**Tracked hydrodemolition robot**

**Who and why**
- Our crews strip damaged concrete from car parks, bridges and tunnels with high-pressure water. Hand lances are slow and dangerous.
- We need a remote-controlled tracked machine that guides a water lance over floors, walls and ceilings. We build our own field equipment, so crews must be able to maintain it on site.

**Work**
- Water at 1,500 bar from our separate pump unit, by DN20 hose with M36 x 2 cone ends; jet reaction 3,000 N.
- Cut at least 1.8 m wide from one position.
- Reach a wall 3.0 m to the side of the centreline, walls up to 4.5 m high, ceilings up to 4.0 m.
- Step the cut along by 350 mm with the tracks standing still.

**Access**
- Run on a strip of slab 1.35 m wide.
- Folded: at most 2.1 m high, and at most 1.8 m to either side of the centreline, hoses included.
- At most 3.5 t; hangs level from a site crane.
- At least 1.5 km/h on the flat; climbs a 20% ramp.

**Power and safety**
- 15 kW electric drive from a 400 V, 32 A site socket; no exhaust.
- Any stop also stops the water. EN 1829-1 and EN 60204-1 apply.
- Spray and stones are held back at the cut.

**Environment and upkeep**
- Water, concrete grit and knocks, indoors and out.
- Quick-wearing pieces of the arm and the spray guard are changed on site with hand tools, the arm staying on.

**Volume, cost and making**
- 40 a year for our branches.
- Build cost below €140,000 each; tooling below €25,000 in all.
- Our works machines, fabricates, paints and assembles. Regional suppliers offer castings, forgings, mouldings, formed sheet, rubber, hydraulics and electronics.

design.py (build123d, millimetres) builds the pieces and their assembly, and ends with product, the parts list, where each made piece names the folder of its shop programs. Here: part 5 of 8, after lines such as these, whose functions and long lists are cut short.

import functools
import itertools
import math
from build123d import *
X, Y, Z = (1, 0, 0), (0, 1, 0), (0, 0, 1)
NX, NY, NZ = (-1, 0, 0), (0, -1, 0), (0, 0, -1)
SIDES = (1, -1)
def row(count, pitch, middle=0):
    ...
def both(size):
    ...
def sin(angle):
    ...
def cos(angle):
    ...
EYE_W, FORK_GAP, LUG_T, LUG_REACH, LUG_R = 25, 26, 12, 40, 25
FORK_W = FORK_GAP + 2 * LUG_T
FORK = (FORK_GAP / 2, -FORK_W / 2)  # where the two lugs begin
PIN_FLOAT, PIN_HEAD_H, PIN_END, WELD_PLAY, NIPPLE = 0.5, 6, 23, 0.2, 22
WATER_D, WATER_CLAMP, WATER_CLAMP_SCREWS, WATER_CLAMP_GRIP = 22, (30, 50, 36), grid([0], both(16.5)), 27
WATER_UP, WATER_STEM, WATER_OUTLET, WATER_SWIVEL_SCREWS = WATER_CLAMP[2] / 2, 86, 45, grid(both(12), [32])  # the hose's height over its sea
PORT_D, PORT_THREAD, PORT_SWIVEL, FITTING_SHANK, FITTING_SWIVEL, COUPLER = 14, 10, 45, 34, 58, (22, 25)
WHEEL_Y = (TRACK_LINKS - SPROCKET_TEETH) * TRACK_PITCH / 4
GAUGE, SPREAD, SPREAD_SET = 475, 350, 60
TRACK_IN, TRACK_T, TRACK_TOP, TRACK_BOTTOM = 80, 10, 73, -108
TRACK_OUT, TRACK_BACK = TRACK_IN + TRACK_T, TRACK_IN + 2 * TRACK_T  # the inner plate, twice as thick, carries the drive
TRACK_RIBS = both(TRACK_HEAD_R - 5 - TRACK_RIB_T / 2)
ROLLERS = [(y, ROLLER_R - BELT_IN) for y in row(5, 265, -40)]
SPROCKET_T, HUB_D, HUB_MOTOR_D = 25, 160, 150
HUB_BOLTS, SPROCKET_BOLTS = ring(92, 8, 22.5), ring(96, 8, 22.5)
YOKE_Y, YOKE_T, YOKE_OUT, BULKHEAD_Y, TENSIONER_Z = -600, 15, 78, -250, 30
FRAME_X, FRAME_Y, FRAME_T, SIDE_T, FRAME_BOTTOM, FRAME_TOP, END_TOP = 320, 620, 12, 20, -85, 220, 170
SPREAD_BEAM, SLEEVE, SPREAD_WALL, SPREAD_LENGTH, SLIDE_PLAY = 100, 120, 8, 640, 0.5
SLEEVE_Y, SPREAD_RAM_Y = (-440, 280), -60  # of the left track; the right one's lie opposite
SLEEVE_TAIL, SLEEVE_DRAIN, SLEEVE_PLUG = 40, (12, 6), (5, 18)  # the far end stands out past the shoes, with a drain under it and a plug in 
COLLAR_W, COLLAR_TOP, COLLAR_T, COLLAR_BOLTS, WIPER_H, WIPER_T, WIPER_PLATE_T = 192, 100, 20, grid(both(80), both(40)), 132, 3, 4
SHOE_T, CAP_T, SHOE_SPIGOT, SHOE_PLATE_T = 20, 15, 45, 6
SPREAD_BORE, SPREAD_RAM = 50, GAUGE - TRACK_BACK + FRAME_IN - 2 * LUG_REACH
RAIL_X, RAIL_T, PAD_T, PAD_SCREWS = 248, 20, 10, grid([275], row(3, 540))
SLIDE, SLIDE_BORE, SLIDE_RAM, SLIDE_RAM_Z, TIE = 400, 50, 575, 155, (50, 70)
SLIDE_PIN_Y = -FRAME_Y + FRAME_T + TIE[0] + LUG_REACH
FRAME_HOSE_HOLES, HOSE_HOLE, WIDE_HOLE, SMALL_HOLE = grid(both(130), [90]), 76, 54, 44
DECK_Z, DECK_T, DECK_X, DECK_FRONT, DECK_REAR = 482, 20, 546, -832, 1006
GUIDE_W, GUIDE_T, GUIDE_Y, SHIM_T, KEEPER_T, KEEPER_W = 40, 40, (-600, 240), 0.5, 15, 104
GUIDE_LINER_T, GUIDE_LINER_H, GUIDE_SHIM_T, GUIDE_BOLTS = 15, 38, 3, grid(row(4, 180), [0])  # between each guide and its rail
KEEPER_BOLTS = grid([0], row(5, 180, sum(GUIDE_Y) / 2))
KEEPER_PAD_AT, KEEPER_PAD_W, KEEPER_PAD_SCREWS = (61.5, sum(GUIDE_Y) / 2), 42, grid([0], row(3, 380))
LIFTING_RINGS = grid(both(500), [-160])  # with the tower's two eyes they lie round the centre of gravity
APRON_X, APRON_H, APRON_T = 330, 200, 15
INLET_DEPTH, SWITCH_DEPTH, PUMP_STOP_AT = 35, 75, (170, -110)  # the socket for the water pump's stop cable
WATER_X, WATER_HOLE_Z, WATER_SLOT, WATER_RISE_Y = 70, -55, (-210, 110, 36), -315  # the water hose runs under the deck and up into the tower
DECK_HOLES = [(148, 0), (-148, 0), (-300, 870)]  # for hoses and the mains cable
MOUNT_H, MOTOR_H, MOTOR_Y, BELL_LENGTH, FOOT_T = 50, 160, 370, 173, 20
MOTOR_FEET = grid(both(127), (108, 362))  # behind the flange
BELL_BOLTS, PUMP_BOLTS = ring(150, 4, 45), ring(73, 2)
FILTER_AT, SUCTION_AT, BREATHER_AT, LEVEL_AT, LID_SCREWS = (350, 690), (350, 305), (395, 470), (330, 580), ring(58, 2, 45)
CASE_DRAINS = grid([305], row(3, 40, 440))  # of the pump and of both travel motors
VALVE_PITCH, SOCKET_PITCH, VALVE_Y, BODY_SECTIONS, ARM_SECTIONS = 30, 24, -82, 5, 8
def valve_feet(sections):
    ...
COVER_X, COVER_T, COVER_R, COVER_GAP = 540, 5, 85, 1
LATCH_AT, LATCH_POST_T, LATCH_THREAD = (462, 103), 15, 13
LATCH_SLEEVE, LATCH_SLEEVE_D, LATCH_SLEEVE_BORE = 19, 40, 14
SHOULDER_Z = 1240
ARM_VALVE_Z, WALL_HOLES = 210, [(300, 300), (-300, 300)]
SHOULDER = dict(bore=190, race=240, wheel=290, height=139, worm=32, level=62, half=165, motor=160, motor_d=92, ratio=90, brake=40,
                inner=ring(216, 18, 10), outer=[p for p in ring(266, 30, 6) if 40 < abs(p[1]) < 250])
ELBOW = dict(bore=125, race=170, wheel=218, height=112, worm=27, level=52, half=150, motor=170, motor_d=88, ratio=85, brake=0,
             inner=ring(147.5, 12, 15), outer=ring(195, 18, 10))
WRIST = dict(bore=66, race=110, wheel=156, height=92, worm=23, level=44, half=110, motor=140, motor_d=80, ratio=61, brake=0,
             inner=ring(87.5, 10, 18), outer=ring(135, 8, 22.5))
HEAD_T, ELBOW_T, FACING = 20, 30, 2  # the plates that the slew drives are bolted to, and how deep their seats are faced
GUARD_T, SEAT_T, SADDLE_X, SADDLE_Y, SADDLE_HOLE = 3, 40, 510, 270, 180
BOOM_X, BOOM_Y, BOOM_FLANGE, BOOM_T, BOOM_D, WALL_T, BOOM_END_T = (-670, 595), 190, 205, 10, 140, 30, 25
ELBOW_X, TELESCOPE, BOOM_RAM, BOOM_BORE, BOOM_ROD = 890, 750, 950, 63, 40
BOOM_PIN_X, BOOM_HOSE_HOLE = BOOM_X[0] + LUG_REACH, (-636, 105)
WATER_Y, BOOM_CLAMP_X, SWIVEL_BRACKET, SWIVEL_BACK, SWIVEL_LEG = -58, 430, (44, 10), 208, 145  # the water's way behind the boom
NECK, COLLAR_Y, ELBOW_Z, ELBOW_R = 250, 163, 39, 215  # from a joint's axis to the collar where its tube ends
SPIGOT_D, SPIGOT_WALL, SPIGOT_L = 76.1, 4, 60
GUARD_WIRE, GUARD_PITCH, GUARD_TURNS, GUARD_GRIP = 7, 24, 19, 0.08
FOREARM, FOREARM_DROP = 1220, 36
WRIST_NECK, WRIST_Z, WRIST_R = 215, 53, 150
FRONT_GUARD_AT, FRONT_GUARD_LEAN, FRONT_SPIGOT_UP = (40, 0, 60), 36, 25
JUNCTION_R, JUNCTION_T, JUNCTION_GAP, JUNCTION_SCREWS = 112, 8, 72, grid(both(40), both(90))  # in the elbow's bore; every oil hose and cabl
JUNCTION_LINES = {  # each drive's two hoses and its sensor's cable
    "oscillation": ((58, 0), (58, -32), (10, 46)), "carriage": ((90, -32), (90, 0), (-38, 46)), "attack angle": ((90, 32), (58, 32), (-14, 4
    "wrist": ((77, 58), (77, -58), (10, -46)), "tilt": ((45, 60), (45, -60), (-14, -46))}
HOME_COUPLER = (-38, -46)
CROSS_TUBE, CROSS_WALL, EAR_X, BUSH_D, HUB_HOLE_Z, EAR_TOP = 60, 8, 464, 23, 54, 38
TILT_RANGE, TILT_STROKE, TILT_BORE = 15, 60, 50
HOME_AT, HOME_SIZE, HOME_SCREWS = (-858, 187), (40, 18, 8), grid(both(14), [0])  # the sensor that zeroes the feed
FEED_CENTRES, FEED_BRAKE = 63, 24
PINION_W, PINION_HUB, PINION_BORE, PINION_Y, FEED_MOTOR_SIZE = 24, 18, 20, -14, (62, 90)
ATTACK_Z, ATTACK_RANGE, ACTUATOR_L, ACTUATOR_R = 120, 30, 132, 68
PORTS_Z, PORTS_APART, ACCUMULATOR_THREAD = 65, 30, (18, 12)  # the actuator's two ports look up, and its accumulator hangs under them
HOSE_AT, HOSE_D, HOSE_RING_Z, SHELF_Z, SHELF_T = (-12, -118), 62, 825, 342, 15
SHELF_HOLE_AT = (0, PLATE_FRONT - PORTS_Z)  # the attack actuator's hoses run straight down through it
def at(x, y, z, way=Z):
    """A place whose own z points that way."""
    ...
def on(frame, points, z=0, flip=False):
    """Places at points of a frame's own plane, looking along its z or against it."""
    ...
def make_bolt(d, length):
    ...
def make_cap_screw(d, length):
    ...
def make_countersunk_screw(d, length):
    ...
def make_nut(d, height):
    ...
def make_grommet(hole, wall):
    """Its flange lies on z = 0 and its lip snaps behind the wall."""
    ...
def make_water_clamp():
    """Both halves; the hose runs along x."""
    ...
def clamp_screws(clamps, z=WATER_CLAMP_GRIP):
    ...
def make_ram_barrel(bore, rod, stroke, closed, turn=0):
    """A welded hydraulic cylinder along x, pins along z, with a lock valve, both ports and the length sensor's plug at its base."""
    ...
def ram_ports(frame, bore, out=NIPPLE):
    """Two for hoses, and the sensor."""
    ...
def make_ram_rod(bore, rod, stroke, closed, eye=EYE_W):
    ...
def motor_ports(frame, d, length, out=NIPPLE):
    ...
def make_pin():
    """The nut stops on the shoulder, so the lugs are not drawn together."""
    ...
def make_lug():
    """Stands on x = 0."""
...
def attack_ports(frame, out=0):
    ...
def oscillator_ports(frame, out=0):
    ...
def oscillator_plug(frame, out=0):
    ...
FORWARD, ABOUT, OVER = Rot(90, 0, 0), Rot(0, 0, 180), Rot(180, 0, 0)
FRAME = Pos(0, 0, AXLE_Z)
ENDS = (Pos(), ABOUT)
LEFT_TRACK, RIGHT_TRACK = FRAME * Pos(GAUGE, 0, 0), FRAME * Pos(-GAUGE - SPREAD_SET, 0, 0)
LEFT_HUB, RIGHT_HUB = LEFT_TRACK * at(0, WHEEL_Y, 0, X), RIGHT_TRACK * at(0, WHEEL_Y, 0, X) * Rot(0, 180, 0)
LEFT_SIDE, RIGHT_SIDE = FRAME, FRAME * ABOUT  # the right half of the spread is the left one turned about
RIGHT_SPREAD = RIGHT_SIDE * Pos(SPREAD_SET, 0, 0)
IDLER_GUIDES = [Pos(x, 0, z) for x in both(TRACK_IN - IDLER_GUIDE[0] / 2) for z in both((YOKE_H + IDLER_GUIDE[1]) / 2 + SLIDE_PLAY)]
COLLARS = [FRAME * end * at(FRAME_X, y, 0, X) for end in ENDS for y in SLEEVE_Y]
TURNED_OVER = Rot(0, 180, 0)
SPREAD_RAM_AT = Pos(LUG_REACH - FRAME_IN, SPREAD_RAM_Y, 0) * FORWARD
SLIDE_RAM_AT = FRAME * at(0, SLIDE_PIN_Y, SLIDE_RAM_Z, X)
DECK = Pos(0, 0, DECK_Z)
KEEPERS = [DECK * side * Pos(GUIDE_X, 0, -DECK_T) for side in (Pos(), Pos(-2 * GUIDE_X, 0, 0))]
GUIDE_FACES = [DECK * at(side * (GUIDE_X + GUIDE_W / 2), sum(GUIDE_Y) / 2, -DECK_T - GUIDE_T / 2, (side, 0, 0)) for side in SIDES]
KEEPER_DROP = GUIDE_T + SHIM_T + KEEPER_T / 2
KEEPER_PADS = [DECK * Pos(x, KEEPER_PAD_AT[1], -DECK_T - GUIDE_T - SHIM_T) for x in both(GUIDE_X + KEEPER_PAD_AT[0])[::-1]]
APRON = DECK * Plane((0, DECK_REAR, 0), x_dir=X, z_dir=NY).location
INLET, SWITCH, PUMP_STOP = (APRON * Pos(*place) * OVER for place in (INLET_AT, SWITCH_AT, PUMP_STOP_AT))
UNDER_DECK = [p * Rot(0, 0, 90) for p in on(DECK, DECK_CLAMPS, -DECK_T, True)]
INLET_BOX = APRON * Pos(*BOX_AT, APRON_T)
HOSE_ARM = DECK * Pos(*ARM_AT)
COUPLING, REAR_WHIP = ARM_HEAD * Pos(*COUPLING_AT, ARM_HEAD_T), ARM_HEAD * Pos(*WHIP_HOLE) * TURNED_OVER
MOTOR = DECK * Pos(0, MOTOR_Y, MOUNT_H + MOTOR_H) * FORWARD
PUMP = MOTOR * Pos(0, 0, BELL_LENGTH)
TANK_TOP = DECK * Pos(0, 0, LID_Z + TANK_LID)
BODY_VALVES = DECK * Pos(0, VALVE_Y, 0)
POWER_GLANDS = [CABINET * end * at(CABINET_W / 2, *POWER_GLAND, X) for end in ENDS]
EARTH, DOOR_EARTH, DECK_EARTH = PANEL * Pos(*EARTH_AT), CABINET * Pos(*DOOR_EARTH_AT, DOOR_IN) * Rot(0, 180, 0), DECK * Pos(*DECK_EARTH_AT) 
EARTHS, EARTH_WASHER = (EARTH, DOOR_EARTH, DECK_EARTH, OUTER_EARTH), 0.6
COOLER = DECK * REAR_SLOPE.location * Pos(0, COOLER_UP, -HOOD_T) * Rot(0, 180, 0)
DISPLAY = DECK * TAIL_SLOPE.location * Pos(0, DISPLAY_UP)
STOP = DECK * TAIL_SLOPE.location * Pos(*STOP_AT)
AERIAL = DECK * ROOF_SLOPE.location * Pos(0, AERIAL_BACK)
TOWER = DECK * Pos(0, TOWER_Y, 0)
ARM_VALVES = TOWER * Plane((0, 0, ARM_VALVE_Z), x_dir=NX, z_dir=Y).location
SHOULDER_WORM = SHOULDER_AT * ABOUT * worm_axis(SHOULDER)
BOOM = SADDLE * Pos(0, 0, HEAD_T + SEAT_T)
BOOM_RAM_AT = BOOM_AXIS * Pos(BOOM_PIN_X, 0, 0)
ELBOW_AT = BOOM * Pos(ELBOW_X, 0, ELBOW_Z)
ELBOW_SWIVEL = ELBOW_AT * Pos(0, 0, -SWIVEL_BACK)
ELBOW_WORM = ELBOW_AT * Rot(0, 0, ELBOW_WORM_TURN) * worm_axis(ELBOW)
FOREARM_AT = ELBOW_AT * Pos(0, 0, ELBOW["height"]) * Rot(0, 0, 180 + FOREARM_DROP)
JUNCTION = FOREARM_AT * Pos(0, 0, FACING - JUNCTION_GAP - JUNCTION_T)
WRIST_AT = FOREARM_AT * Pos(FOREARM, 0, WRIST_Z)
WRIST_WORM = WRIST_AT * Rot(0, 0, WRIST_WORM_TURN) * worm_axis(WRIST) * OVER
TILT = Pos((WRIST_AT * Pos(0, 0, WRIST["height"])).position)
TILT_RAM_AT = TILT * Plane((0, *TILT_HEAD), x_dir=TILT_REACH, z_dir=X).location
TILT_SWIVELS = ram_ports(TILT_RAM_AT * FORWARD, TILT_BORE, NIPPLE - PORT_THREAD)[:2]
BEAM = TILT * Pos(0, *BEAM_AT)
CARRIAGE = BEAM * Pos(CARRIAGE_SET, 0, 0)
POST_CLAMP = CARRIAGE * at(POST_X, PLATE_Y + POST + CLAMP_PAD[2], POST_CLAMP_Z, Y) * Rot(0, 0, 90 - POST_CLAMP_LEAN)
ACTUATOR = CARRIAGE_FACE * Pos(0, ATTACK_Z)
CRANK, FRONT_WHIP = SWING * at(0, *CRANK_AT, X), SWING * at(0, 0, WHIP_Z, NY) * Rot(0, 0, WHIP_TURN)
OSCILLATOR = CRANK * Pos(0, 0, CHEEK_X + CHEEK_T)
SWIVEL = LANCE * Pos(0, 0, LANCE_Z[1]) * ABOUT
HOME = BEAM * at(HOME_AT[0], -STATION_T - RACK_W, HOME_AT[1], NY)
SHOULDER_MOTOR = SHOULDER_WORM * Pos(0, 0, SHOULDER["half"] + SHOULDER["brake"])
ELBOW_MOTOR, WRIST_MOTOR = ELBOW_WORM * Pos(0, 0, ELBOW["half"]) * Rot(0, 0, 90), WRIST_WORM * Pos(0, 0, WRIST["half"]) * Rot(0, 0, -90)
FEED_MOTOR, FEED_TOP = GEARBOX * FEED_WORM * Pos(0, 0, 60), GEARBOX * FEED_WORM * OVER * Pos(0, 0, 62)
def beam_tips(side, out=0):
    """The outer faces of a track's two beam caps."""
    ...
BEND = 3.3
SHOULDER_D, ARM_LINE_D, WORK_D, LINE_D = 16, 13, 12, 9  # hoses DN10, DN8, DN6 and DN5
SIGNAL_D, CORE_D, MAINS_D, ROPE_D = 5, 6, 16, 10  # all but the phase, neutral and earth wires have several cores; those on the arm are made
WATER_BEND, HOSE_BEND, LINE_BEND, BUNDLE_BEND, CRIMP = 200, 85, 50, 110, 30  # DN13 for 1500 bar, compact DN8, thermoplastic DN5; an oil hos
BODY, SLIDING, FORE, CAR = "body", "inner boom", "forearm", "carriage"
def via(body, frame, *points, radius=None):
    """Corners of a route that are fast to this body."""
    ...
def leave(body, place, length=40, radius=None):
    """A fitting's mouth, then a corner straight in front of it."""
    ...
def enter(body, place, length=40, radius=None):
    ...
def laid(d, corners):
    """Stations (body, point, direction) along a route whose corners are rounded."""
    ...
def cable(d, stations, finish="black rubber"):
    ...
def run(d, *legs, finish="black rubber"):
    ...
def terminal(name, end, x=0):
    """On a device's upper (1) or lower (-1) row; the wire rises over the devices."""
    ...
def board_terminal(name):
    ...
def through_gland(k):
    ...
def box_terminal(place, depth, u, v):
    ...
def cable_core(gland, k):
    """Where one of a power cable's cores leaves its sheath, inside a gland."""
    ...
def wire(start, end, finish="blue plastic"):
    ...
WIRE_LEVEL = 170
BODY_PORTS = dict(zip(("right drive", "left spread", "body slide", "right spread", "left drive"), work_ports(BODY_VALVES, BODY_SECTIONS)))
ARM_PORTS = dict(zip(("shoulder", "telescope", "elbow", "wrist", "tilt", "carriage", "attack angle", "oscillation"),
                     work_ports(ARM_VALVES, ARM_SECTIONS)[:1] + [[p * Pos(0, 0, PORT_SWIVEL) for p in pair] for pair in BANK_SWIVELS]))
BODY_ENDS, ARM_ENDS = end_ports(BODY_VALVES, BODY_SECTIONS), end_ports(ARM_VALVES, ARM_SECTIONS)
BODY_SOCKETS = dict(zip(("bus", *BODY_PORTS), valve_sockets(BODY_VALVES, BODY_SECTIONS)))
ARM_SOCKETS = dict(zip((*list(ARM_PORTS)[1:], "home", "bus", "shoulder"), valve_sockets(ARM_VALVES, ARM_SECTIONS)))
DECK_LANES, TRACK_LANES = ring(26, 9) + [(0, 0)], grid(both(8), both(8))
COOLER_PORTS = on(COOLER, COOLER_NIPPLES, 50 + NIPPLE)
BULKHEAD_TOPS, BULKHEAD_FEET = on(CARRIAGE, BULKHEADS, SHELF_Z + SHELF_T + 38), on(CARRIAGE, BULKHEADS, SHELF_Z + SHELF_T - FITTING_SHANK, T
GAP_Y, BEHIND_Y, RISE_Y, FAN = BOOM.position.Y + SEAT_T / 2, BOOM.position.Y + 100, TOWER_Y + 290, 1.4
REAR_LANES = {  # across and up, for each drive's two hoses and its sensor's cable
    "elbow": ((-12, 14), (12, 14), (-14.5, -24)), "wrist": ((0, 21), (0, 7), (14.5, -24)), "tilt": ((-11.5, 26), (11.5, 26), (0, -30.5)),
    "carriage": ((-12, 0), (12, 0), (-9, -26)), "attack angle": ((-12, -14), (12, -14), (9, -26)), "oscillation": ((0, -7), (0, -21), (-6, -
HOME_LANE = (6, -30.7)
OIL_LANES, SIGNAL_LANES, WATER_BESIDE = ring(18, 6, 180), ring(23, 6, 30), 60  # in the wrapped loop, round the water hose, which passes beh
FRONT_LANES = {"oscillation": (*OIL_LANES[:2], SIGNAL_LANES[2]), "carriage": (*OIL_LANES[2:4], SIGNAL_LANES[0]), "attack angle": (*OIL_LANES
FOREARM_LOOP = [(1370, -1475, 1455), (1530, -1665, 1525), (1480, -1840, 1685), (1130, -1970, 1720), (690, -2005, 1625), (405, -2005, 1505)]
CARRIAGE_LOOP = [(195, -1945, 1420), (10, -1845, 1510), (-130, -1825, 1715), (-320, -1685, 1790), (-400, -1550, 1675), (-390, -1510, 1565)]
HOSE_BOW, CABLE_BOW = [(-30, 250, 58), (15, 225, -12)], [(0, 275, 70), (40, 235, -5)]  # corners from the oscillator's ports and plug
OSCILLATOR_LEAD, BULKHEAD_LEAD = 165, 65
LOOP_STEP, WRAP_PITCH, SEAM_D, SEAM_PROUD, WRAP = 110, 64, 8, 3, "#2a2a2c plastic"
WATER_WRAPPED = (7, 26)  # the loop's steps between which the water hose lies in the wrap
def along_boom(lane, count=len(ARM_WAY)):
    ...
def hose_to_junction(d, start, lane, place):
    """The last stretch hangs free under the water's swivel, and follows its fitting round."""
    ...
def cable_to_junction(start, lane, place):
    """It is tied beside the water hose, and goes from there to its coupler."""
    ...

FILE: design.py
def hose_into_guard(place, lane):
    """From its fitting to its lane, in one bend."""
    (x, y), (a, b), (x0, _, z0) = place, lane, FRONT_GUARD_AT
    corner = z0 + (a - (x - x0) * sin(FRONT_GUARD_LEAN)) / cos(FRONT_GUARD_LEAN)
    return (leave(FORE, JUNCTION * Pos(x, y, FITTING_SHANK), CRIMP - 6, HOSE_BEND) + via(FORE, FOREARM_AT, (x, (y + b) / 2, corner), radius=HOSE_BEND)
            + via(FORE, FOREARM_AT * FRONT_GUARD, (a, b, FRONT_SPIGOT_UP + SPIGOT_L - 20), radius=HOSE_BEND))


def cable_into_guard(place, lane):
    (x, y), height = place, 10 - place[0] / 4
    return (leave(FORE, JUNCTION * Pos(x, y, COUPLER[0]), height - FACING + JUNCTION_GAP + JUNCTION_T - COUPLER[0]) + via(FORE, FOREARM_AT, (78, y, height))
            + via(FORE, FOREARM_AT * FRONT_GUARD, (*lane, -36), (*lane, FRONT_SPIGOT_UP + SPIGOT_L - 20)))


@functools.cache
def loop_course():
    """From the front guard to the carriage, with the shares of its length at which it leaves the forearm and joins the carriage."""
    guard, hanger = FOREARM_AT * FRONT_GUARD, CARRIAGE * Pos(*HOSE_AT)
    ends = [(guard * Pos(0, 0, z)).position for z in (FRONT_SPIGOT_UP + SPIGOT_L + 10, GUARD_PITCH * GUARD_TURNS)] + [(hanger * Pos(0, 0, z)).position for z in (HOSE_RING_Z - 10, SHELF_Z + 170)]
    points = [ends[1], *map(Vector, FOREARM_LOOP + CARRIAGE_LOOP), ends[2]]
    chords = itertools.accumulate(((b - a).length for a, b in zip(points, points[1:])), initial=0)
    free = Edge.make_spline(points, [Plane(guard).z_dir, Vector(NZ)], parameters=list(chords), scale=False)
    course = Wire([Edge.make_line(*ends[:2]), free, Edge.make_line(*ends[2:])])
    return course, *(course.param_at_point(p) for p in (FOREARM_LOOP[-1], CARRIAGE_LOOP[0]))


@functools.cache
def loop_frames(step):
    """Bodies and planes at even steps along the loop; the stretch between the two bodies hangs free, and the lanes arrive square to the carriage."""
    course, leaves, joins = loop_course()
    count, side, frames = round(course.length / step), Plane(FOREARM_AT * FRONT_GUARD).x_dir, []
    for share in (k / count for k in range(count + 1)):
        ahead = course % share
        side = (side - ahead * side.dot(ahead)).normalized()
        frames.append((FORE if share <= leaves else CAR if share >= joins else None, Plane(course @ share, x_dir=side, z_dir=ahead)))
    lay = side.get_signed_angle(Vector(NX), ahead)
    return [(body, Plane(plane.location * Rot(0, 0, lay * k / count))) for k, (body, plane) in enumerate(frames)]


def hanging_loop(lane=(0, 0)):
    return [(body, plane.from_local_coords(lane), plane.z_dir) for body, plane in loop_frames(LOOP_STEP) if body]


def spiral_wrap():
    """The seam of the spiral guard that is wound round the bundle."""
    radius, rise = (HOSE_D - SEAM_D) / 2 + SEAM_PROUD, WRAP_PITCH / math.tau
    quarters = [(body, plane.location * Rot(0, 0, 90 * k)) for k, (body, plane) in enumerate(loop_frames(WRAP_PITCH / 4)) if body]
    return cable(SEAM_D, [(body, (place * Pos(radius, 0)).position, (Plane(place).y_dir * radius + Plane(place).z_dir * rise).normalized()) for body, place in quarters], WRAP)


def to_carriage(d, start, lane, end):
    """From the junction through the wrapped loop; it leaves its lane just inside the wrap's lower end."""
    loop = hanging_loop(lane)
    return cable(d, laid(d, start + via(FORE, Pos(loop[0][1]), (0, 0, 0))) + loop[1:-1] + laid(d, via(CAR, Pos(loop[-1][1]), (0, 0, 60), (0, 0, 5), radius=BEND * d if d < LINE_D else HOSE_BEND) + end))


def to_oscillator(port, bow, radius=None):
    """With a bow behind the swing plate that takes up the attack angle."""
    (upper, lower), frame = bow, Pos(port.position)
    return via(CAR, frame, upper, radius=radius) + via("lance unit", frame, lower, radius=radius) + enter("lance unit", port, OSCILLATOR_LEAD, radius)


def to_wrist(start, place, height, lane, out, radius=None):
    """Down the forearm's tube, which it leaves at y = out, behind the wrist's plate."""
    (x, y), end = place, FOREARM - WRIST_NECK
    return via(FORE, JUNCTION, (x, y, start)) + via(FORE, FOREARM_AT, (x, y, height), (180, *lane), (end - 90, out, 24), (end + 35, out, 24), radius=radius)


def through_wrist(x, radius=None):
    """From a bow behind the plate, on the axis, it hangs free as far as the hub."""
    return (via(FORE, WRIST_AT, (-95, x, -95), (0, x, -95), (0, x, -20), radius=radius)
            + via("tilt frame", TILT, (x, 35, HUB_HOLE_Z), (x, -70, HUB_HOLE_Z), radius=radius))


def under_deck(side, k):
    """Down through a hole in the deck."""
    (x, y), (u, v) = DECK_HOLES[0], DECK_LANES[k]
    return via(BODY, DECK, (side * x + u, y + v, 160 + 6 * k), (side * x + u, y + v, -110 - 6 * k))


def from_bank(start, k):
    return leave(BODY, start, DECK_Z + 160 + 6 * k - start.position.Z) + under_deck(math.copysign(1, start.position.X + 1), k)


def to_track(side, track, place, k):
    """With a loop that takes up the spread."""
    (x, z), (u, v) = FRAME_HOSE_HOLES[1], TRACK_LANES[k]
    x, z, rear = side * (x + u), z + v, 950 + u
    return (via("frame", FRAME, (x, FRAME_Y - 120, z), (x, FRAME_Y + 80, z), (x, rear, z - 55), (side * (30 - u), rear, z - 70))
            + enter(track, place, abs(place.position.X) - 30 + u))


def to_ram(side, place, k):
    """With a loop that takes up the body's slide."""
    return via("frame", FRAME, (side * 100, 420 + 14 * k, 170), (side * 195, 420 + 14 * k, 130)) + enter("frame", place, 55)


def body_hoses():
    pump_drain, *motor_drains = (leave(BODY, place, 60 + 14 * k) for k, place in enumerate(on(TANK_TOP, CASE_DRAINS, 38)))
    for side, name, hub, tank in zip(SIDES, ("left", "right"), (LEFT_HUB, RIGHT_HUB), motor_drains):
        *ports, drain, sensor = travel_ports(hub)
        for k, (start, end) in enumerate(zip(BODY_PORTS[f"{name} drive"], ports)):
            yield run(WORK_D, from_bank(start, k), to_track(side, f"{name} track", end, k))
        yield run(WORK_D, tank, via(BODY, DECK, (side * 148, 200, 540), (side * 148, 0, 440)), under_deck(side, 9)[1:], to_track(side, f"{name} track", drain, 2))
        yield run(SIGNAL_D, from_bank(BODY_SOCKETS[f"{name} drive"], 6), to_track(side, f"{name} track", sensor, 3))
    for name, side, ports, lanes in (("left spread", -1, ram_ports(LEFT_SIDE * SPREAD_RAM_AT, SPREAD_BORE), (2, 3, 7)),
                                     ("right spread", 1, ram_ports(RIGHT_SIDE * SPREAD_RAM_AT, SPREAD_BORE), (2, 3, 7)),
                                     ("body slide", 1, ram_ports(SLIDE_RAM_AT * FORWARD, SLIDE_BORE), (4, 5, 8))):
        for d, start, end, k in zip((WORK_D, WORK_D, SIGNAL_D), (*BODY_PORTS[name], BODY_SOCKETS[name]), ports, lanes):
            yield run(d, from_bank(start, k), to_ram(side, end, k - 2))
    yield run(34, leave(BODY, TANK_TOP * Pos(*SUCTION_AT) * tank_port(NY, NIPPLE), 169), enter(BODY, PUMP * at(56 + NIPPLE, 0, 125, X), 272))
    yield run(20, leave(BODY, PUMP * at(0, 65 + NIPPLE, 135, Y), 80), enter(BODY, BODY_ENDS[0], 250))
    yield run(20, leave(BODY, BODY_ENDS[1], 290), via(BODY, DECK, (150, 250, 450), (130, 760, 460)), enter(BODY, COOLER_PORTS[0], 150))
    yield run(20, leave(BODY, COOLER_PORTS[1], 150), enter(BODY, TANK_TOP * Pos(*FILTER_AT) * tank_port(NX, NIPPLE), 100))
    to_pump, from_arm = sense_ports(BODY_VALVES, BODY_SECTIONS, NIPPLE)  # the highest load pressure of both banks sets the pump
    yield run(LINE_D, leave(BODY, to_pump, 35), via(BODY, DECK, (-60, -192, 140), (-60, -60, 140), (-80, 10, 380)), enter(BODY, PUMP * PUMP_SENSE * Pos(0, 0, NIPPLE), 45))
    yield run(LINE_D, leave(BODY, from_arm, 50), via(BODY, DECK, (25, -300, 50)), enter(BODY, sense_ports(ARM_VALVES, ARM_SECTIONS, NIPPLE)[0], 70))
    yield run(WORK_D, leave(BODY, PUMP * PUMP_DRAIN * Pos(0, 0, NIPPLE), 90), via(BODY, DECK, (168, 147, 556)), pump_drain[::-1])
    for side, feed, end in zip(SIDES, side_ports(BODY_VALVES, BODY_SECTIONS, NIPPLE), ARM_ENDS):  # return and pressure of the arm's bank
        yield run(16, leave(BODY, feed, 73), via(BODY, DECK, (side * 118, -330, 60)), enter(BODY, end, 120))


def arm_hoses():
    """Hoses A and B of each drive, from its own section of the valve bank."""
    for k in range(2):
        start = {name: leave(BODY, ports[k], RISE_Y - ports[k].position.Y - 15 * k, HOSE_BEND) for name, ports in ARM_PORTS.items()}
        x, z = WALL_HOLES[0][0], WALL_HOLES[0][1] + row(2, 20)[k]
        yield run(SHOULDER_D, leave(BODY, ARM_PORTS["shoulder"][k], 55), via(BODY, TOWER, (x, 160, z), (x, 0, z)),
                  enter(BODY, motor_ports(SHOULDER_MOTOR, SHOULDER["motor_d"], SHOULDER["motor"])[k], 70))
        yield run(WORK_D, start["telescope"], to_boom_ram(0, row(2, -14)[k]), enter("boom", ram_ports(BOOM_RAM_AT, BOOM_BORE)[k], 46, 34))
        yield run(ARM_LINE_D, start["elbow"], along_boom(REAR_LANES["elbow"][k]),
                  enter(SLIDING, motor_ports(ELBOW_MOTOR, ELBOW["motor_d"], ELBOW["motor"])[k], CRIMP + HOSE_BEND + 24 * (1 - k), HOSE_BEND))
        for name, places in JUNCTION_LINES.items():
            yield hose_to_junction(LINE_D if name == "tilt" else ARM_LINE_D, start[name], REAR_LANES[name][k], places[k])
        yield run(ARM_LINE_D, to_wrist(FITTING_SHANK, JUNCTION_LINES["wrist"][k], 71, (row(2, -116)[k], 71), row(2, 16, -50)[1 - k], HOSE_BEND), via(FORE, WRIST_AT, (-70, row(2, 20, -95)[1 - k], -70), radius=HOSE_BEND),
                  enter(FORE, motor_ports(WRIST_MOTOR, WRIST["motor_d"], WRIST["motor"])[1 - k], 55))
        yield run(LINE_D, to_wrist(FITTING_SHANK, JUNCTION_LINES["tilt"][k], 36, (row(2, -36)[k], 45), row(2, -10)[k], LINE_BEND), through_wrist(row(2, -10)[k], LINE_BEND),
                  via("tilt frame", TILT, (160, -62, 75 + 10 * k), radius=LINE_BEND), enter("tilt barrel", TILT_SWIVELS[k] * Pos(0, 0, PORT_SWIVEL), 98, LINE_BEND))
        ends = {"carriage": BULKHEAD_TOPS[1 - k], "oscillation": BULKHEAD_TOPS[3 - k], "attack angle": attack_ports(ACTUATOR, NIPPLE)[k]}
        for name, end in ends.items():
            lane, lead = FRONT_LANES[name][k], CRIMP + 25 + 140 * (name == "attack angle")
            yield to_carriage(ARM_LINE_D, hose_into_guard(JUNCTION_LINES[name][k], lane), lane, enter(CAR, end, lead, HOSE_BEND))
        yield run(ARM_LINE_D, leave(CAR, BULKHEAD_FEET[k], 55, HOSE_BEND), via(CAR, CARRIAGE, (-92, -160 - 16 * k, 180), (-92, -160 - 16 * k, 100), radius=HOSE_BEND),
                  enter(CAR, motor_ports(FEED_MOTOR, *FEED_MOTOR_SIZE)[1 - k], 48))
        yield run(LINE_D, leave(CAR, BULKHEAD_FEET[2 + k], BULKHEAD_LEAD, LINE_BEND), to_oscillator(oscillator_ports(OSCILLATOR, NIPPLE)[k], HOSE_BOW, LINE_BEND))


def to_boom_ram(u, v):
    """Between the saddle and the boom, past the ring's screws, and in through the boom's back."""
    (x, y), gap = BOOM_HOSE_HOLE, u - SEAT_T / 2
    return along_boom((u, 48 + v), 2) + via("boom", BOOM, (-300, 48 + v, gap), (-430, y + v, gap), (x - u, y + v, gap), (x - u, y + v, BOOM_D / 2))


def water_run(*legs):
    return laid(WATER_D, [(body, corner, WATER_BEND) for leg in legs for body, corner, _ in leg])


def whip_check(body, eye, hose_body, mouth):
    """A wire rope that breaks at 58 kN, from an eye to a stocking on the hose."""
    return run(ROPE_D, leave(body, eye, 35), via(hose_body, mouth, (0, 0, 130)), finish="stainless steel")


def water_hoses():
    """Three lengths, each with a swivel at one end or both: to the shoulder, to the elbow, and to the lance"""
    coupling, lance, under = COUPLING * OVER * Pos(0, 0, 35), SWIVEL * at(-34, 0, 26, NX), DECK_Z - DECK_T - WATER_UP
    shoulder, elbow = ([swivel * Pos(0, 0, WATER_STEM), swivel * at(WATER_OUTLET, 0, WATER_UP, X)] for swivel in (BOOM * SHOULDER_SWIVEL, ELBOW_SWIVEL))
    # Down the rear arm, through the apron, in clamps under the deck, and up the tower
    yield cable(WATER_D, water_run(leave(BODY, coupling, 265), via(BODY, Pos(WATER_X, 0, 0), (0, 1270, DECK_Z + WATER_HOLE_Z), (0, 950, DECK_Z + WATER_HOLE_Z), (0, 850, under),
                                                                  (0, WATER_RISE_Y, under), (0, WATER_RISE_Y, SHOULDER_Z - 45)), enter("boom", shoulder[0], 90)))
    # Along the boom's back, and in a free loop for the telescope's stroke
    back, loop = BOOM * Pos(0, WATER_Y, 0), WATER_UP - SWIVEL_BACK + ELBOW_Z - 2 * WATER_BEND
    yield cable(WATER_D, water_run(via("boom", back, (WATER_OUTLET, 0, -WATER_UP), (640, 0, -WATER_UP), (640 - WATER_UP - loop, 0, loop)),
                                   via(SLIDING, back, (1575, 0, loop), (1575, 0, loop + 2 * WATER_BEND), (1165, 0, loop + 2 * WATER_BEND)), enter(SLIDING, elbow[1], 115)))
    # On the elbow's axis, in the wrapped loop that takes up feed and wrist, over the post, and in a free bow to the lance
    rise = FRONT_GUARD_AT[2] + (FRONT_GUARD_AT[0] * sin(FRONT_GUARD_LEAN) - WATER_BESIDE) / cos(FRONT_GUARD_LEAN)
    start = water_run(via(SLIDING, elbow[0], (0, 0, 0)), via(FORE, FOREARM_AT, (0, 0, rise)), via(FORE, FOREARM_AT * FRONT_GUARD, (-WATER_BESIDE, 0, 350)))
    *wrapped, (_, parting, heading) = hanging_loop()[WATER_WRAPPED[0]:WATER_WRAPPED[1]]
    over = via(CAR, Pos(parting), (0, 0, 0), heading * 190) + via(CAR, POST_CLAMP, (-205, 0, WATER_UP), (300, 0, WATER_UP))
    yield cable(WATER_D, start + wrapped + water_run(over, via("lance unit", CARRIAGE, (310, -220, 600)), enter("lance", lance, 276)))
    yield whip_check(BODY, REAR_WHIP * Pos(0, -60, 9), BODY, coupling)
    yield whip_check(SLIDING, ELBOW_AT * SWIVEL_ROPE * OVER, SLIDING, elbow[1])
    yield whip_check("lance unit", FRONT_WHIP * Pos(0, -60, 9), "lance", lance)


def encoder_plug(worm, drive):
    return worm * OVER * Pos(0, 0, drive["half"] + 58)


def sensor_cables():
    plug = {name: leave(BODY, socket, 50) for name, socket in ARM_SOCKETS.items()}
    x, z = WALL_HOLES[1]
    yield run(SIGNAL_D, plug["shoulder"], via(BODY, TOWER, (x, 150, z), (x, -82, z)), enter(BODY, encoder_plug(SHOULDER_WORM, SHOULDER), 77))
    yield run(SIGNAL_D, plug["telescope"], to_boom_ram(9, 0), enter("boom", ram_ports(BOOM_RAM_AT, BOOM_BORE)[2], 26))
    yield run(SIGNAL_D, plug["elbow"], along_boom(REAR_LANES["elbow"][2], 5), via(SLIDING, Pos(), (ELBOW_X + 240, BEHIND_Y, SHOULDER_Z - 24)),
              via(SLIDING, ELBOW_WORM, (0, 100, -260)), enter(SLIDING, encoder_plug(ELBOW_WORM, ELBOW), 50))
    for name, places in JUNCTION_LINES.items():
        yield cable_to_junction(plug[name], REAR_LANES[name][2], places[2])
    yield cable_to_junction(plug["home"], HOME_LANE, HOME_COUPLER)
    yield run(SIGNAL_D, to_wrist(COUPLER[0], JUNCTION_LINES["wrist"][2], 12, (-44, 44), -34), via(FORE, WRIST_AT, (-70, -30, -55)), via(FORE, WRIST_WORM, (0, -100, -200)),
              enter(FORE, encoder_plug(WRIST_WORM, WRIST), 32))
    yield run(SIGNAL_D, to_wrist(COUPLER[0], JUNCTION_LINES["tilt"][2], 18, (-44, 50), 13), through_wrist(13), via("tilt frame", TILT, (120, -70, 95)),
              enter("tilt barrel", ram_ports(TILT_RAM_AT * FORWARD, TILT_BORE)[2], 60))
    yield run(SIGNAL_D, to_wrist(COUPLER[0], HOME_COUPLER, 24, (-44, 56), -13), through_wrist(-13),
              via("beam", BEAM, (-60, 140, 130), (-160, 88, 62), (HOME_AT[0] + 200, 88, 62), (HOME_AT[0] + 120, 25, 209), (HOME_AT[0] + 90, -41, 209)),
              enter("beam", HOME * at(HOME_SIZE[0] / 2, 0, HOME_SIZE[2] / 2, X), 30))
    shelf = [via(CAR, CARRIAGE * Pos(*SHELF_HOLE_AT), (u, 0, SHELF_Z + 50), (u, 0, SHELF_Z - 25)) for u in both(13)]
    ends = {"carriage": via(CAR, CARRIAGE, (-120, HOSE_AT[1], 430)) + enter(CAR, FEED_TOP * Pos(0, 0, FEED_BRAKE + 17), 80),
            "attack angle": shelf[0] + enter(CAR, ACTUATOR * at(-17, ACTUATOR_R + 6, PORTS_Z, Y), 80),
            "oscillation": shelf[1] + to_oscillator(oscillator_plug(OSCILLATOR, NIPPLE), CABLE_BOW)}
    for name, end in ends.items():
        yield to_carriage(SIGNAL_D, cable_into_guard(JUNCTION_LINES[name][2], FRONT_LANES[name][2]), FRONT_LANES[name][2], end)

def cabinet_cables():
    orange, black, green, hood, (x, y) = "orange plastic", "black plastic", "green plastic", via(BODY, DECK, (-200, 900, 400)), DECK_HOLES[2]
    box_gland, (motor_gland, mains_gland) = INLET_BOX * BOX_GLAND, POWER_GLANDS
    for k, (pole, colour) in enumerate(zip(row(4, 16), ("light blue plastic", black, black, black))):  # N, L1, L2, L3
        yield wire(box_terminal(INLET, INLET_DEPTH, 0, 7 * k), box_terminal(SWITCH, SWITCH_DEPTH, 0, 7 * k), colour)
        yield wire(box_terminal(SWITCH, SWITCH_DEPTH, pole / 2, -8 - 4 * k), cable_core(box_gland, k), colour)
        yield wire(cable_core(mains_gland, k), terminal("breaker", -1, pole), colour)
    yield wire(box_terminal(INLET, INLET_DEPTH, 10, -15), cable_core(box_gland, 4), green)
    yield run(MAINS_D, via(BODY, box_gland, (0, 0, -12), (0, 0, 90)), via(BODY, DECK, (x, y, -50), (x, y, -10)), via(BODY, mains_gland, (0, 0, 90), (0, 0, -12)), finish=orange)
    yield run(MAINS_D, via(BODY, motor_gland, (0, 0, -12), (0, 0, 85)), via(BODY, DECK, (-190, 145, 395)), enter(BODY, MOTOR * at(-100, 185, -165, NX), 90), finish=orange)
    for k, phase in enumerate(row(3, 16)):
        yield wire(terminal("breaker", 1, phase + 8), terminal("contactor", 1, phase), black)
        yield wire(terminal("breaker", 1, phase + 8), terminal("phase", 1, 0.7 * phase), black)
        yield wire(terminal("contactor", -1, phase), terminal("starter", -1, phase - 16), black)
        yield wire(terminal("starter", 1, phase), cable_core(motor_gland, k), black)
    yield wire(terminal("breaker", 1, 24), terminal("supply", 1, -88), black)
    yield wire(terminal("breaker", 1, -24), terminal("supply", 1, -72), "light blue plastic")
    stud, door, deck, outer = (via(BODY, lug, (20, 0, 4.1), (50, 0, 4.1)) for lug in EARTHS)
    stud += via(BODY, EARTH, (50, 0, WIRE_LEVEL))
    for way_at, end in zip(row(6, 16), (cable_core(mains_gland, 4), stud, terminal("supply", 1, -56), cable_core(motor_gland, 4))):
        yield wire(terminal("earth", 1, way_at), end, green)
    yield wire(door + via(BODY, DOOR_EARTH, (50, 60, 60)), stud, green)
    yield wire(outer, deck, green)
    for plug, end in (("supply", terminal("supply", -1, 88)), ("contactor", terminal("phase", -1, -8)), ("controller", terminal("controller", 1, -72)),
                      ("valves", terminal("controller", 1, -56)), ("receiver", terminal("receiver", 1, 32)),
                      ("channels", terminal("safety", 1, 0)), ("feedback", terminal("safety", 1, 16))):
        yield wire(board_terminal(plug), end)
    yield wire(terminal("phase", -1, 8), terminal("contactor", -1, 26))  # coil
    yield wire(terminal("contactor", -1, -26), terminal("safety", 1, -16))  # mirror contact
    yield wire(terminal("receiver", -1, 16), terminal("safety", -1, -16))  # supply, both channels and the reset
    yield wire(terminal("receiver", -1), terminal("controller", -1, -72))
    yield wire(terminal("controller", 1, -24), terminal("starter", -1, 16))
    front = via(BODY, DECK, (-250, 130, 215))
    yield run(7, terminal("controller", 1, -40), through_gland(2), front, enter(BODY, BODY_SOCKETS["bus"], 130))
    yield run(7, terminal("controller", -1, -40), through_gland(1), front, via(BODY, DECK, (-160, -100, 125), (-80, -300, 125)), enter(BODY, ARM_SOCKETS["bus"], 120))
    yield run(SIGNAL_D, terminal("controller", -1, -24), through_gland(0), via(BODY, DECK, (-190, 160, 480), (180, 580, 560)), enter(BODY, TANK_TOP * Pos(*LEVEL_AT, NIPPLE), 80))
    yield run(SIGNAL_D, terminal("starter", -1, 32), through_gland(3), via(BODY, DECK, (-200, 180, 350)), enter(BODY, MOTOR * at(-75, 150, -115, NX), 70))  # thermistor
    yield run(SIGNAL_D, board_terminal("valves"), through_gland(4), via(BODY, DECK, (-190, 120, 215), (-110, 80, 50)), enter(BODY, dump_socket(BODY_VALVES, BODY_SECTIONS), 21))
    yield run(CORE_D, board_terminal("fan"), through_gland(5), hood, enter(BODY, COOLER * Pos(0, 0, 105), 50))
    yield run(CORE_D, terminal("controller", 1, -8), through_gland(6), hood, enter(BODY, DISPLAY * OVER * Pos(0, 0, 45), 60))
    yield run(CORE_D, terminal("safety", -1, 0), through_gland(7), hood, enter(BODY, STOP * OVER * Pos(0, 0, 48), 60))
    yield run(SIGNAL_D, terminal("receiver", -1, -16), through_gland(8), hood, enter(BODY, AERIAL * OVER * Pos(0, 0, 15), 120))
    yield run(CORE_D, terminal("safety", -1, 16), through_gland(9), via(BODY, DECK, (x + 20, y - 10, 15), (x + 20, y - 10, -80)),
              enter(BODY, PUMP_STOP * OVER * Pos(0, 0, INLET_DEPTH), 115))


if __name__ == "__main__":
    assembly = Compound(children=[
        # Centre frame
        LEFT_SIDE * make_frame_side(),  # Frame side-1
        *[FRAME * end * make_frame_end() for end in ENDS],  # Frame end
        RIGHT_SIDE * make_frame_side(),  # Frame side-2
        FRAME * Pos(0, SLIDE_PIN_Y - LUG_REACH, SLIDE_RAM_Z) * make_frame_tie(),  # Frame tie-1
        *[FRAME * end * at(0, y, 0, X) * make_sleeve() for end in ENDS for y in SLEEVE_Y],  # Sleeve
        *[FRAME * end * at(-FRAME_X - SLEEVE_TAIL, y, 0, NX) * make_sleeve_plug() for end in ENDS for y in SLEEVE_Y],  # Sleeve plug
        *[FRAME * end * SPREAD_RAM_AT * Pos(-LUG_REACH, 0, z) * make_lug() for end in ENDS for z in FORK],  # Lug
        *[SLIDE_RAM_AT * Pos(-LUG_REACH, 0, z) * make_lug() for z in FORK],  # Lug
        *[FRAME * end * Pos(0, 0, FRAME_TOP) * make_slide_rail() for end in ENDS],  # Slide rail
        *[FRAME * end * Pos(0, 0, FRAME_TOP + RAIL_T) * make_slide_pad() for end in ENDS],  # Slide pad
        *[p * make_countersunk_screw(8, 25) for end in ENDS for p in on(FRAME * end, PAD_SCREWS, FRAME_TOP + RAIL_T + PAD_T - 1)],  # Pad screw
        *[p * Pos(0, 0, z) * make_guide_collar() for z in (0, COLLAR_T) for p in COLLARS],  # Guide collar
        *[p * Pos(0, 0, z) * make_guide_bush() for z in (0, COLLAR_T) for p in COLLARS],  # Guide bush
        *[p * Pos(0, 0, 2 * COLLAR_T) * make_beam_wiper() for p in COLLARS],  # Beam wiper
        *[p * Pos(0, 0, 2 * COLLAR_T + WIPER_T) * make_wiper_plate() for p in COLLARS],  # Wiper plate
        *[p * make_bolt(8, 25) for collar in COLLARS for p in on(collar, COLLAR_BOLTS, 2 * COLLAR_T + WIPER_T + WIPER_PLATE_T)],  # Collar bolt
        *[FRAME * at(x, FRAME_Y, z, Y) * make_grommet(HOSE_HOLE, FRAME_T) for x, z in FRAME_HOSE_HOLES],  # Frame grommet
        LEFT_SIDE * SPREAD_RAM_AT * make_ram_barrel(SPREAD_BORE, 25, SPREAD, SPREAD_RAM),  # Spread cylinder barrel-1
        LEFT_SIDE * SPREAD_RAM_AT * make_ram_rod(SPREAD_BORE, 25, SPREAD, SPREAD_RAM),  # Spread cylinder rod-1
        LEFT_SIDE * SPREAD_RAM_AT * Pos(0, 0, FORK_W / 2) * make_pin(),  # Pin-1
        LEFT_SIDE * SPREAD_RAM_AT * OVER * Pos(0, 0, FORK_W / 2 + PIN_FLOAT) * make_nut(16, 19),  # Pin nut-1

        # Left track unit
        LEFT_TRACK * Pos(-TRACK_BACK, 0, 0) * make_track_inner_plate(),  # Track inner plate-1
        *[LEFT_TRACK * Pos(-TRACK_BACK, 0, z) * TURNED_OVER * make_track_rib() for z in TRACK_RIBS],  # Track rib
        LEFT_TRACK * Pos(0, BULKHEAD_Y, 0) * make_track_bulkhead(),  # Track bulkhead-1
        *[LEFT_SIDE * at(GAUGE - TRACK_BACK, y, 0, NX) * make_spread_beam() for y in SLEEVE_Y],  # Spread beam
        *[LEFT_SIDE * at(GAUGE - TRACK_BACK - SPREAD_LENGTH, y, 0, NX) * make_beam_cap() for y in SLEEVE_Y],  # Beam cap
        *[p * make_shoe_spigot() for p in beam_tips(LEFT_SIDE)],  # Shoe spigot
        *[LEFT_SIDE * SPREAD_RAM_AT * Pos(SPREAD_RAM + LUG_REACH, 0, z) * ABOUT * make_lug() for z in FORK],  # Lug
        LEFT_TRACK * Pos(TRACK_IN, 0, 0) * make_track_outer_plate(),  # Track outer plate-1
        *[LEFT_TRACK * p * make_idler_guide() for p in IDLER_GUIDES],  # Idler guide
        LEFT_TRACK * Pos(0, 0, TRACK_TOP + TRACK_T / 2) * make_track_top_plate(),  # Track top plate-1
        LEFT_TRACK * Pos(0, YOKE_Y, 0) * make_yoke_plate(),  # Yoke plate-1
        *[LEFT_TRACK * Pos(x, 0, 0) * make_yoke_arm() for x in (YOKE_OUT - YOKE_T, -YOKE_OUT)],  # Yoke arm
        LEFT_TRACK * at(0, YOKE_Y + YOKE_T, TENSIONER_Z, Y) * make_tensioner(),  # Tensioner-1
        LEFT_TRACK * at(0, YOKE_Y, TENSIONER_Z, NY) * make_bolt(16, 35),  # Track bolt-1
        LEFT_TRACK * at(0, -WHEEL_Y, 0, X) * make_idler_axle(),  # Idler axle-1
        LEFT_TRACK * at(0, -WHEEL_Y, 0, X) * make_idler(),  # Idler-1
        *[LEFT_TRACK * at(side * YOKE_OUT, -WHEEL_Y, 0, (side, 0, 0)) * make_cap_screw(16, 40) for side in SIDES],  # Idler screw
        LEFT_TRACK * at(0, BULKHEAD_Y + YOKE_T, TENSIONER_Z, Y) * make_bolt(16, 35),  # Track bolt-2
        *[LEFT_TRACK * at(0, y, z, X) * make_roller_axle() for y, z in ROLLERS],  # Roller axle
        *[LEFT_TRACK * at(0, y, z, X) * make_roller() for y, z in ROLLERS],  # Roller
        *[LEFT_TRACK * at(TRACK_OUT, y, z, X) * make_bolt(16, 35) for y, z in ROLLERS],  # Track bolt
        *[LEFT_TRACK * at(-TRACK_BACK, y, z, NX) * make_bolt(16, 45) for y, z in ROLLERS],  # Inner track bolt
        LEFT_HUB * make_travel_motor(),  # Travel motor-1
        LEFT_HUB * make_travel_hub(),  # Travel hub-1
        *[p * make_cap_screw(12, 35) for p in on(LEFT_HUB, HUB_BOLTS, -TRACK_BACK, True)],  # Drive screw
        LEFT_HUB * make_sprocket(),  # Sprocket-1
        *[p * make_cap_screw(12, 40) for p in on(LEFT_HUB, SPROCKET_BOLTS, SPROCKET_T / 2)],  # Sprocket screw
        LEFT_TRACK * make_rubber_track(),  # Rubber track-1
        LEFT_SIDE * SPREAD_RAM_AT * Pos(SPREAD_RAM, 0, 0) * Pos(0, 0, FORK_W / 2) * make_pin(),  # Pin-2
        LEFT_SIDE * SPREAD_RAM_AT * Pos(SPREAD_RAM, 0, 0) * OVER * Pos(0, 0, FORK_W / 2 + PIN_FLOAT) * make_nut(16, 19),  # Pin nut-2
        *[p * make_beam_shoe() for out in (0, SHOE_T) for p in beam_tips(LEFT_SIDE, out)],  # Beam shoe
        *[p * make_shoe_plate() for p in beam_tips(LEFT_SIDE, 2 * SHOE_T)],  # Shoe plate
        *[p * make_bolt(16, 35) for p in beam_tips(LEFT_SIDE, 2 * SHOE_T + SHOE_PLATE_T)],  # Track bolt
        RIGHT_SIDE * SPREAD_RAM_AT * make_ram_barrel(SPREAD_BORE, 25, SPREAD, SPREAD_RAM),  # Spread cylinder barrel-2
        RIGHT_SPREAD * SPREAD_RAM_AT * make_ram_rod(SPREAD_BORE, 25, SPREAD, SPREAD_RAM),  # Spread cylinder rod-2
        RIGHT_SIDE * SPREAD_RAM_AT * Pos(0, 0, FORK_W / 2) * make_pin(),  # Pin-3
        RIGHT_SIDE * SPREAD_RAM_AT * OVER * Pos(0, 0, FORK_W / 2 + PIN_FLOAT) * make_nut(16, 19),  # Pin nut-3

        # Right track unit
        RIGHT_TRACK * Pos(TRACK_IN, 0, 0) * make_track_inner_plate(),  # Track inner plate-2
        *[RIGHT_TRACK * Pos(TRACK_BACK, 0, z) * make_track_rib() for z in TRACK_RIBS],  # Track rib
        RIGHT_TRACK * Pos(0, BULKHEAD_Y, 0) * make_track_bulkhead(),  # Track bulkhead-2
        *[RIGHT_SPREAD * at(GAUGE - TRACK_BACK, y, 0, NX) * make_spread_beam() for y in SLEEVE_Y],  # Spread beam
        *[RIGHT_SPREAD * at(GAUGE - TRACK_BACK - SPREAD_LENGTH, y, 0, NX) * make_beam_cap() for y in SLEEVE_Y],  # Beam cap
        *[p * make_shoe_spigot() for p in beam_tips(RIGHT_SPREAD)],  # Shoe spigot
        *[RIGHT_SPREAD * SPREAD_RAM_AT * Pos(SPREAD_RAM + LUG_REACH, 0, z) * ABOUT * make_lug() for z in FORK],  # Lug
        RIGHT_TRACK * Pos(-TRACK_OUT, 0, 0) * make_track_outer_plate(),  # Track outer plate-2
        *[RIGHT_TRACK * p * make_idler_guide() for p in IDLER_GUIDES],  # Idler guide
        RIGHT_TRACK * Pos(0, 0, TRACK_TOP + TRACK_T / 2) * TURNED_OVER * make_track_top_plate(),  # Track top plate-2
        RIGHT_TRACK * Pos(0, YOKE_Y, 0) * make_yoke_plate(),  # Yoke plate-2
        *[RIGHT_TRACK * Pos(x, 0, 0) * make_yoke_arm() for x in (YOKE_OUT - YOKE_T, -YOKE_OUT)],  # Yoke arm
        RIGHT_TRACK * at(0, YOKE_Y + YOKE_T, TENSIONER_Z, Y) * ABOUT * make_tensioner(),  # Tensioner-2
        RIGHT_TRACK * at(0, YOKE_Y, TENSIONER_Z, NY) * make_bolt(16, 35),  # Track bolt-10
        RIGHT_TRACK * at(0, -WHEEL_Y, 0, X) * make_idler_axle(),  # Idler axle-2
        RIGHT_TRACK * at(0, -WHEEL_Y, 0, X) * make_idler(),  # Idler-2
        *[RIGHT_TRACK * at(side * YOKE_OUT, -WHEEL_Y, 0, (side, 0, 0)) * make_cap_screw(16, 40) for side in SIDES],  # Idler screw
        RIGHT_TRACK * at(0, BULKHEAD_Y + YOKE_T, TENSIONER_Z, Y) * make_bolt(16, 35),  # Track bolt-11
        *[RIGHT_TRACK * at(0, y, z, X) * make_roller_axle() for y, z in ROLLERS],  # Roller axle
        *[RIGHT_TRACK * at(0, y, z, X) * make_roller() for y, z in ROLLERS],  # Roller
        *[RIGHT_TRACK * at(-TRACK_OUT, y, z, NX) * make_bolt(16, 35) for y, z in ROLLERS],  # Track bolt
        *[RIGHT_TRACK * at(TRACK_BACK, y, z, X) * make_bolt(16, 45) for y, z in ROLLERS],  # Inner track bolt
        RIGHT_HUB * make_travel_motor(),  # Travel motor-2
        RIGHT_HUB * make_travel_hub(),  # Travel hub-2
        *[p * make_cap_screw(12, 35) for p in on(RIGHT_HUB, HUB_BOLTS, -TRACK_BACK, True)],  # Drive screw
        RIGHT_HUB * make_sprocket(),  # Sprocket-2
        *[p * make_cap_screw(12, 40) for p in on(RIGHT_HUB, SPROCKET_BOLTS, SPROCKET_T / 2)],  # Sprocket screw
        RIGHT_TRACK * make_rubber_track(),  # Rubber track-2
        RIGHT_SPREAD * SPREAD_RAM_AT * Pos(SPREAD_RAM, 0, 0) * Pos(0, 0, FORK_W / 2) * make_pin(),  # Pin-4
        RIGHT_SPREAD * SPREAD_RAM_AT * Pos(SPREAD_RAM, 0, 0) * OVER * Pos(0, 0, FORK_W / 2 + PIN_FLOAT) * make_nut(16, 19),  # Pin nut-4
        *[p * make_beam_shoe() for out in (0, SHOE_T) for p in beam_tips(RIGHT_SPREAD, out)],  # Beam shoe
        *[p * make_shoe_plate() for p in beam_tips(RIGHT_SPREAD, 2 * SHOE_T)],  # Shoe plate
        *[p * make_bolt(16, 35) for p in beam_tips(RIGHT_SPREAD, 2 * SHOE_T + SHOE_PLATE_T)],  # Track bolt

        # Body slide
        SLIDE_RAM_AT * make_ram_barrel(SLIDE_BORE, 25, SLIDE, SLIDE_RAM, 90),  # Slide cylinder barrel-1
        SLIDE_RAM_AT * make_ram_rod(SLIDE_BORE, 25, SLIDE, SLIDE_RAM),  # Slide cylinder rod-1
        SLIDE_RAM_AT * Pos(0, 0, FORK_W / 2) * make_pin(),  # Pin-5
        SLIDE_RAM_AT * OVER * Pos(0, 0, FORK_W / 2 + PIN_FLOAT) * make_nut(16, 19),  # Pin nut-5

        # Deck
        DECK * make_deck(),  # Deck-1
        *[p * make_deck_guide() for p in KEEPERS],  # Deck guide
        *[DECK * Pos(x, SLIDE_PIN_Y + SLIDE_RAM, 0) * make_deck_lug() for x in FORK],  # Deck lug
        DECK * make_apron(),  # Apron-1
        DECK * Pos(0, DECK_REAR, -APRON_H) * make_tow_eye(),  # Tow eye-1
        *[DECK * Pos(x, LATCH_AT[0], 0) * make_latch_post() for x in both(COVER_X - COVER_T - LATCH_SLEEVE - LATCH_POST_T / 2)],  # Latch post
        HOSE_ARM * make_arm_socket(),  # Arm socket-1
        SLIDE_RAM_AT * Pos(SLIDE_RAM, 0, 0) * Pos(0, 0, FORK_W / 2) * make_pin(),  # Pin-6
        SLIDE_RAM_AT * Pos(SLIDE_RAM, 0, 0) * OVER * Pos(0, 0, FORK_W / 2 + PIN_FLOAT) * make_nut(16, 19),  # Pin nut-6
        *[p * make_grommet(HOSE_HOLE, DECK_T) for p in on(DECK, DECK_HOLES)],  # Deck grommet
        *[p * make_guide_shim() for p in GUIDE_FACES],  # Guide shim
        *[p * Pos(0, 0, GUIDE_SHIM_T) * make_guide_liner() for p in GUIDE_FACES],  # Guide liner
        *[p * make_bolt(6, 55) for face in GUIDE_FACES for p in on(face, GUIDE_BOLTS, -GUIDE_W, True)],  # Guide bolt
        *[p * Pos(0, 0, -GUIDE_T) * make_keeper_shim() for p in KEEPERS],  # Keeper shim
        *[p * Pos(0, 0, -KEEPER_DROP) * Rot(0, turn, 0) * make_keeper() for p, turn in zip(KEEPERS, (0, 180))],  # Keeper
        *[p * make_bolt(16, 40) for k in KEEPERS for p in on(k, KEEPER_BOLTS, -KEEPER_DROP - KEEPER_T / 2, True)],  # Keeper bolt
        *[p * make_keeper_pad() for p in KEEPER_PADS],  # Keeper pad
        *[p * make_countersunk_screw(8, 25) for pad in KEEPER_PADS for p in on(pad, KEEPER_PAD_SCREWS, PAD_T - 1)],  # Pad screw
        *[p * make_lifting_ring() for p in on(DECK, LIFTING_RINGS)],  # Lifting ring
        APRON * Pos(WATER_X, WATER_HOLE_Z) * OVER * make_grommet(SMALL_HOLE, APRON_T),  # Apron grommet-1
        *[p * make_water_clamp() for p in UNDER_DECK],  # Water clamp
        *[p * make_cap_screw(6, 35) for p in clamp_screws(UNDER_DECK)],  # Water clamp screw

        # Power unit
        *[p * make_motor_mount() for p in on(DECK * Pos(0, MOTOR_Y), MOTOR_FEET)],  # Motor mount
        MOTOR * make_pump_motor(),  # Pump motor-1
        MOTOR * make_pump_motor_rotor(),  # Pump motor rotor-1
        *[p * make_bolt(12, 35) for p in on(DECK * Pos(0, MOTOR_Y), MOTOR_FEET, MOUNT_H + FOOT_T)],  # Motor foot bolt
        MOTOR * make_shaft_coupling(),  # Shaft coupling-1
        MOTOR * make_bell_housing(),  # Bell housing-1
        *[p * make_bolt(16, 60) for p in on(MOTOR, BELL_BOLTS, 22)],  # Bell bolt
        *[p * make_nut(16, 19) for p in on(MOTOR, BELL_BOLTS, -16, True)],  # Pin nut
        PUMP * make_pump(),  # Pump-1
        PUMP * make_pump_rotor(),  # Pump rotor-1
        *[p * make_cap_screw(12, 30) for p in on(PUMP, PUMP_BOLTS, 14)],  # Pump screw
        BODY_VALVES * valve_bank(BODY_SECTIONS, feeds_on=True),  # Body valve bank-1
        *[p * make_cap_screw(8, 30) for p in on(BODY_VALVES, valve_feet(BODY_SECTIONS), 14)],  # Valve screw
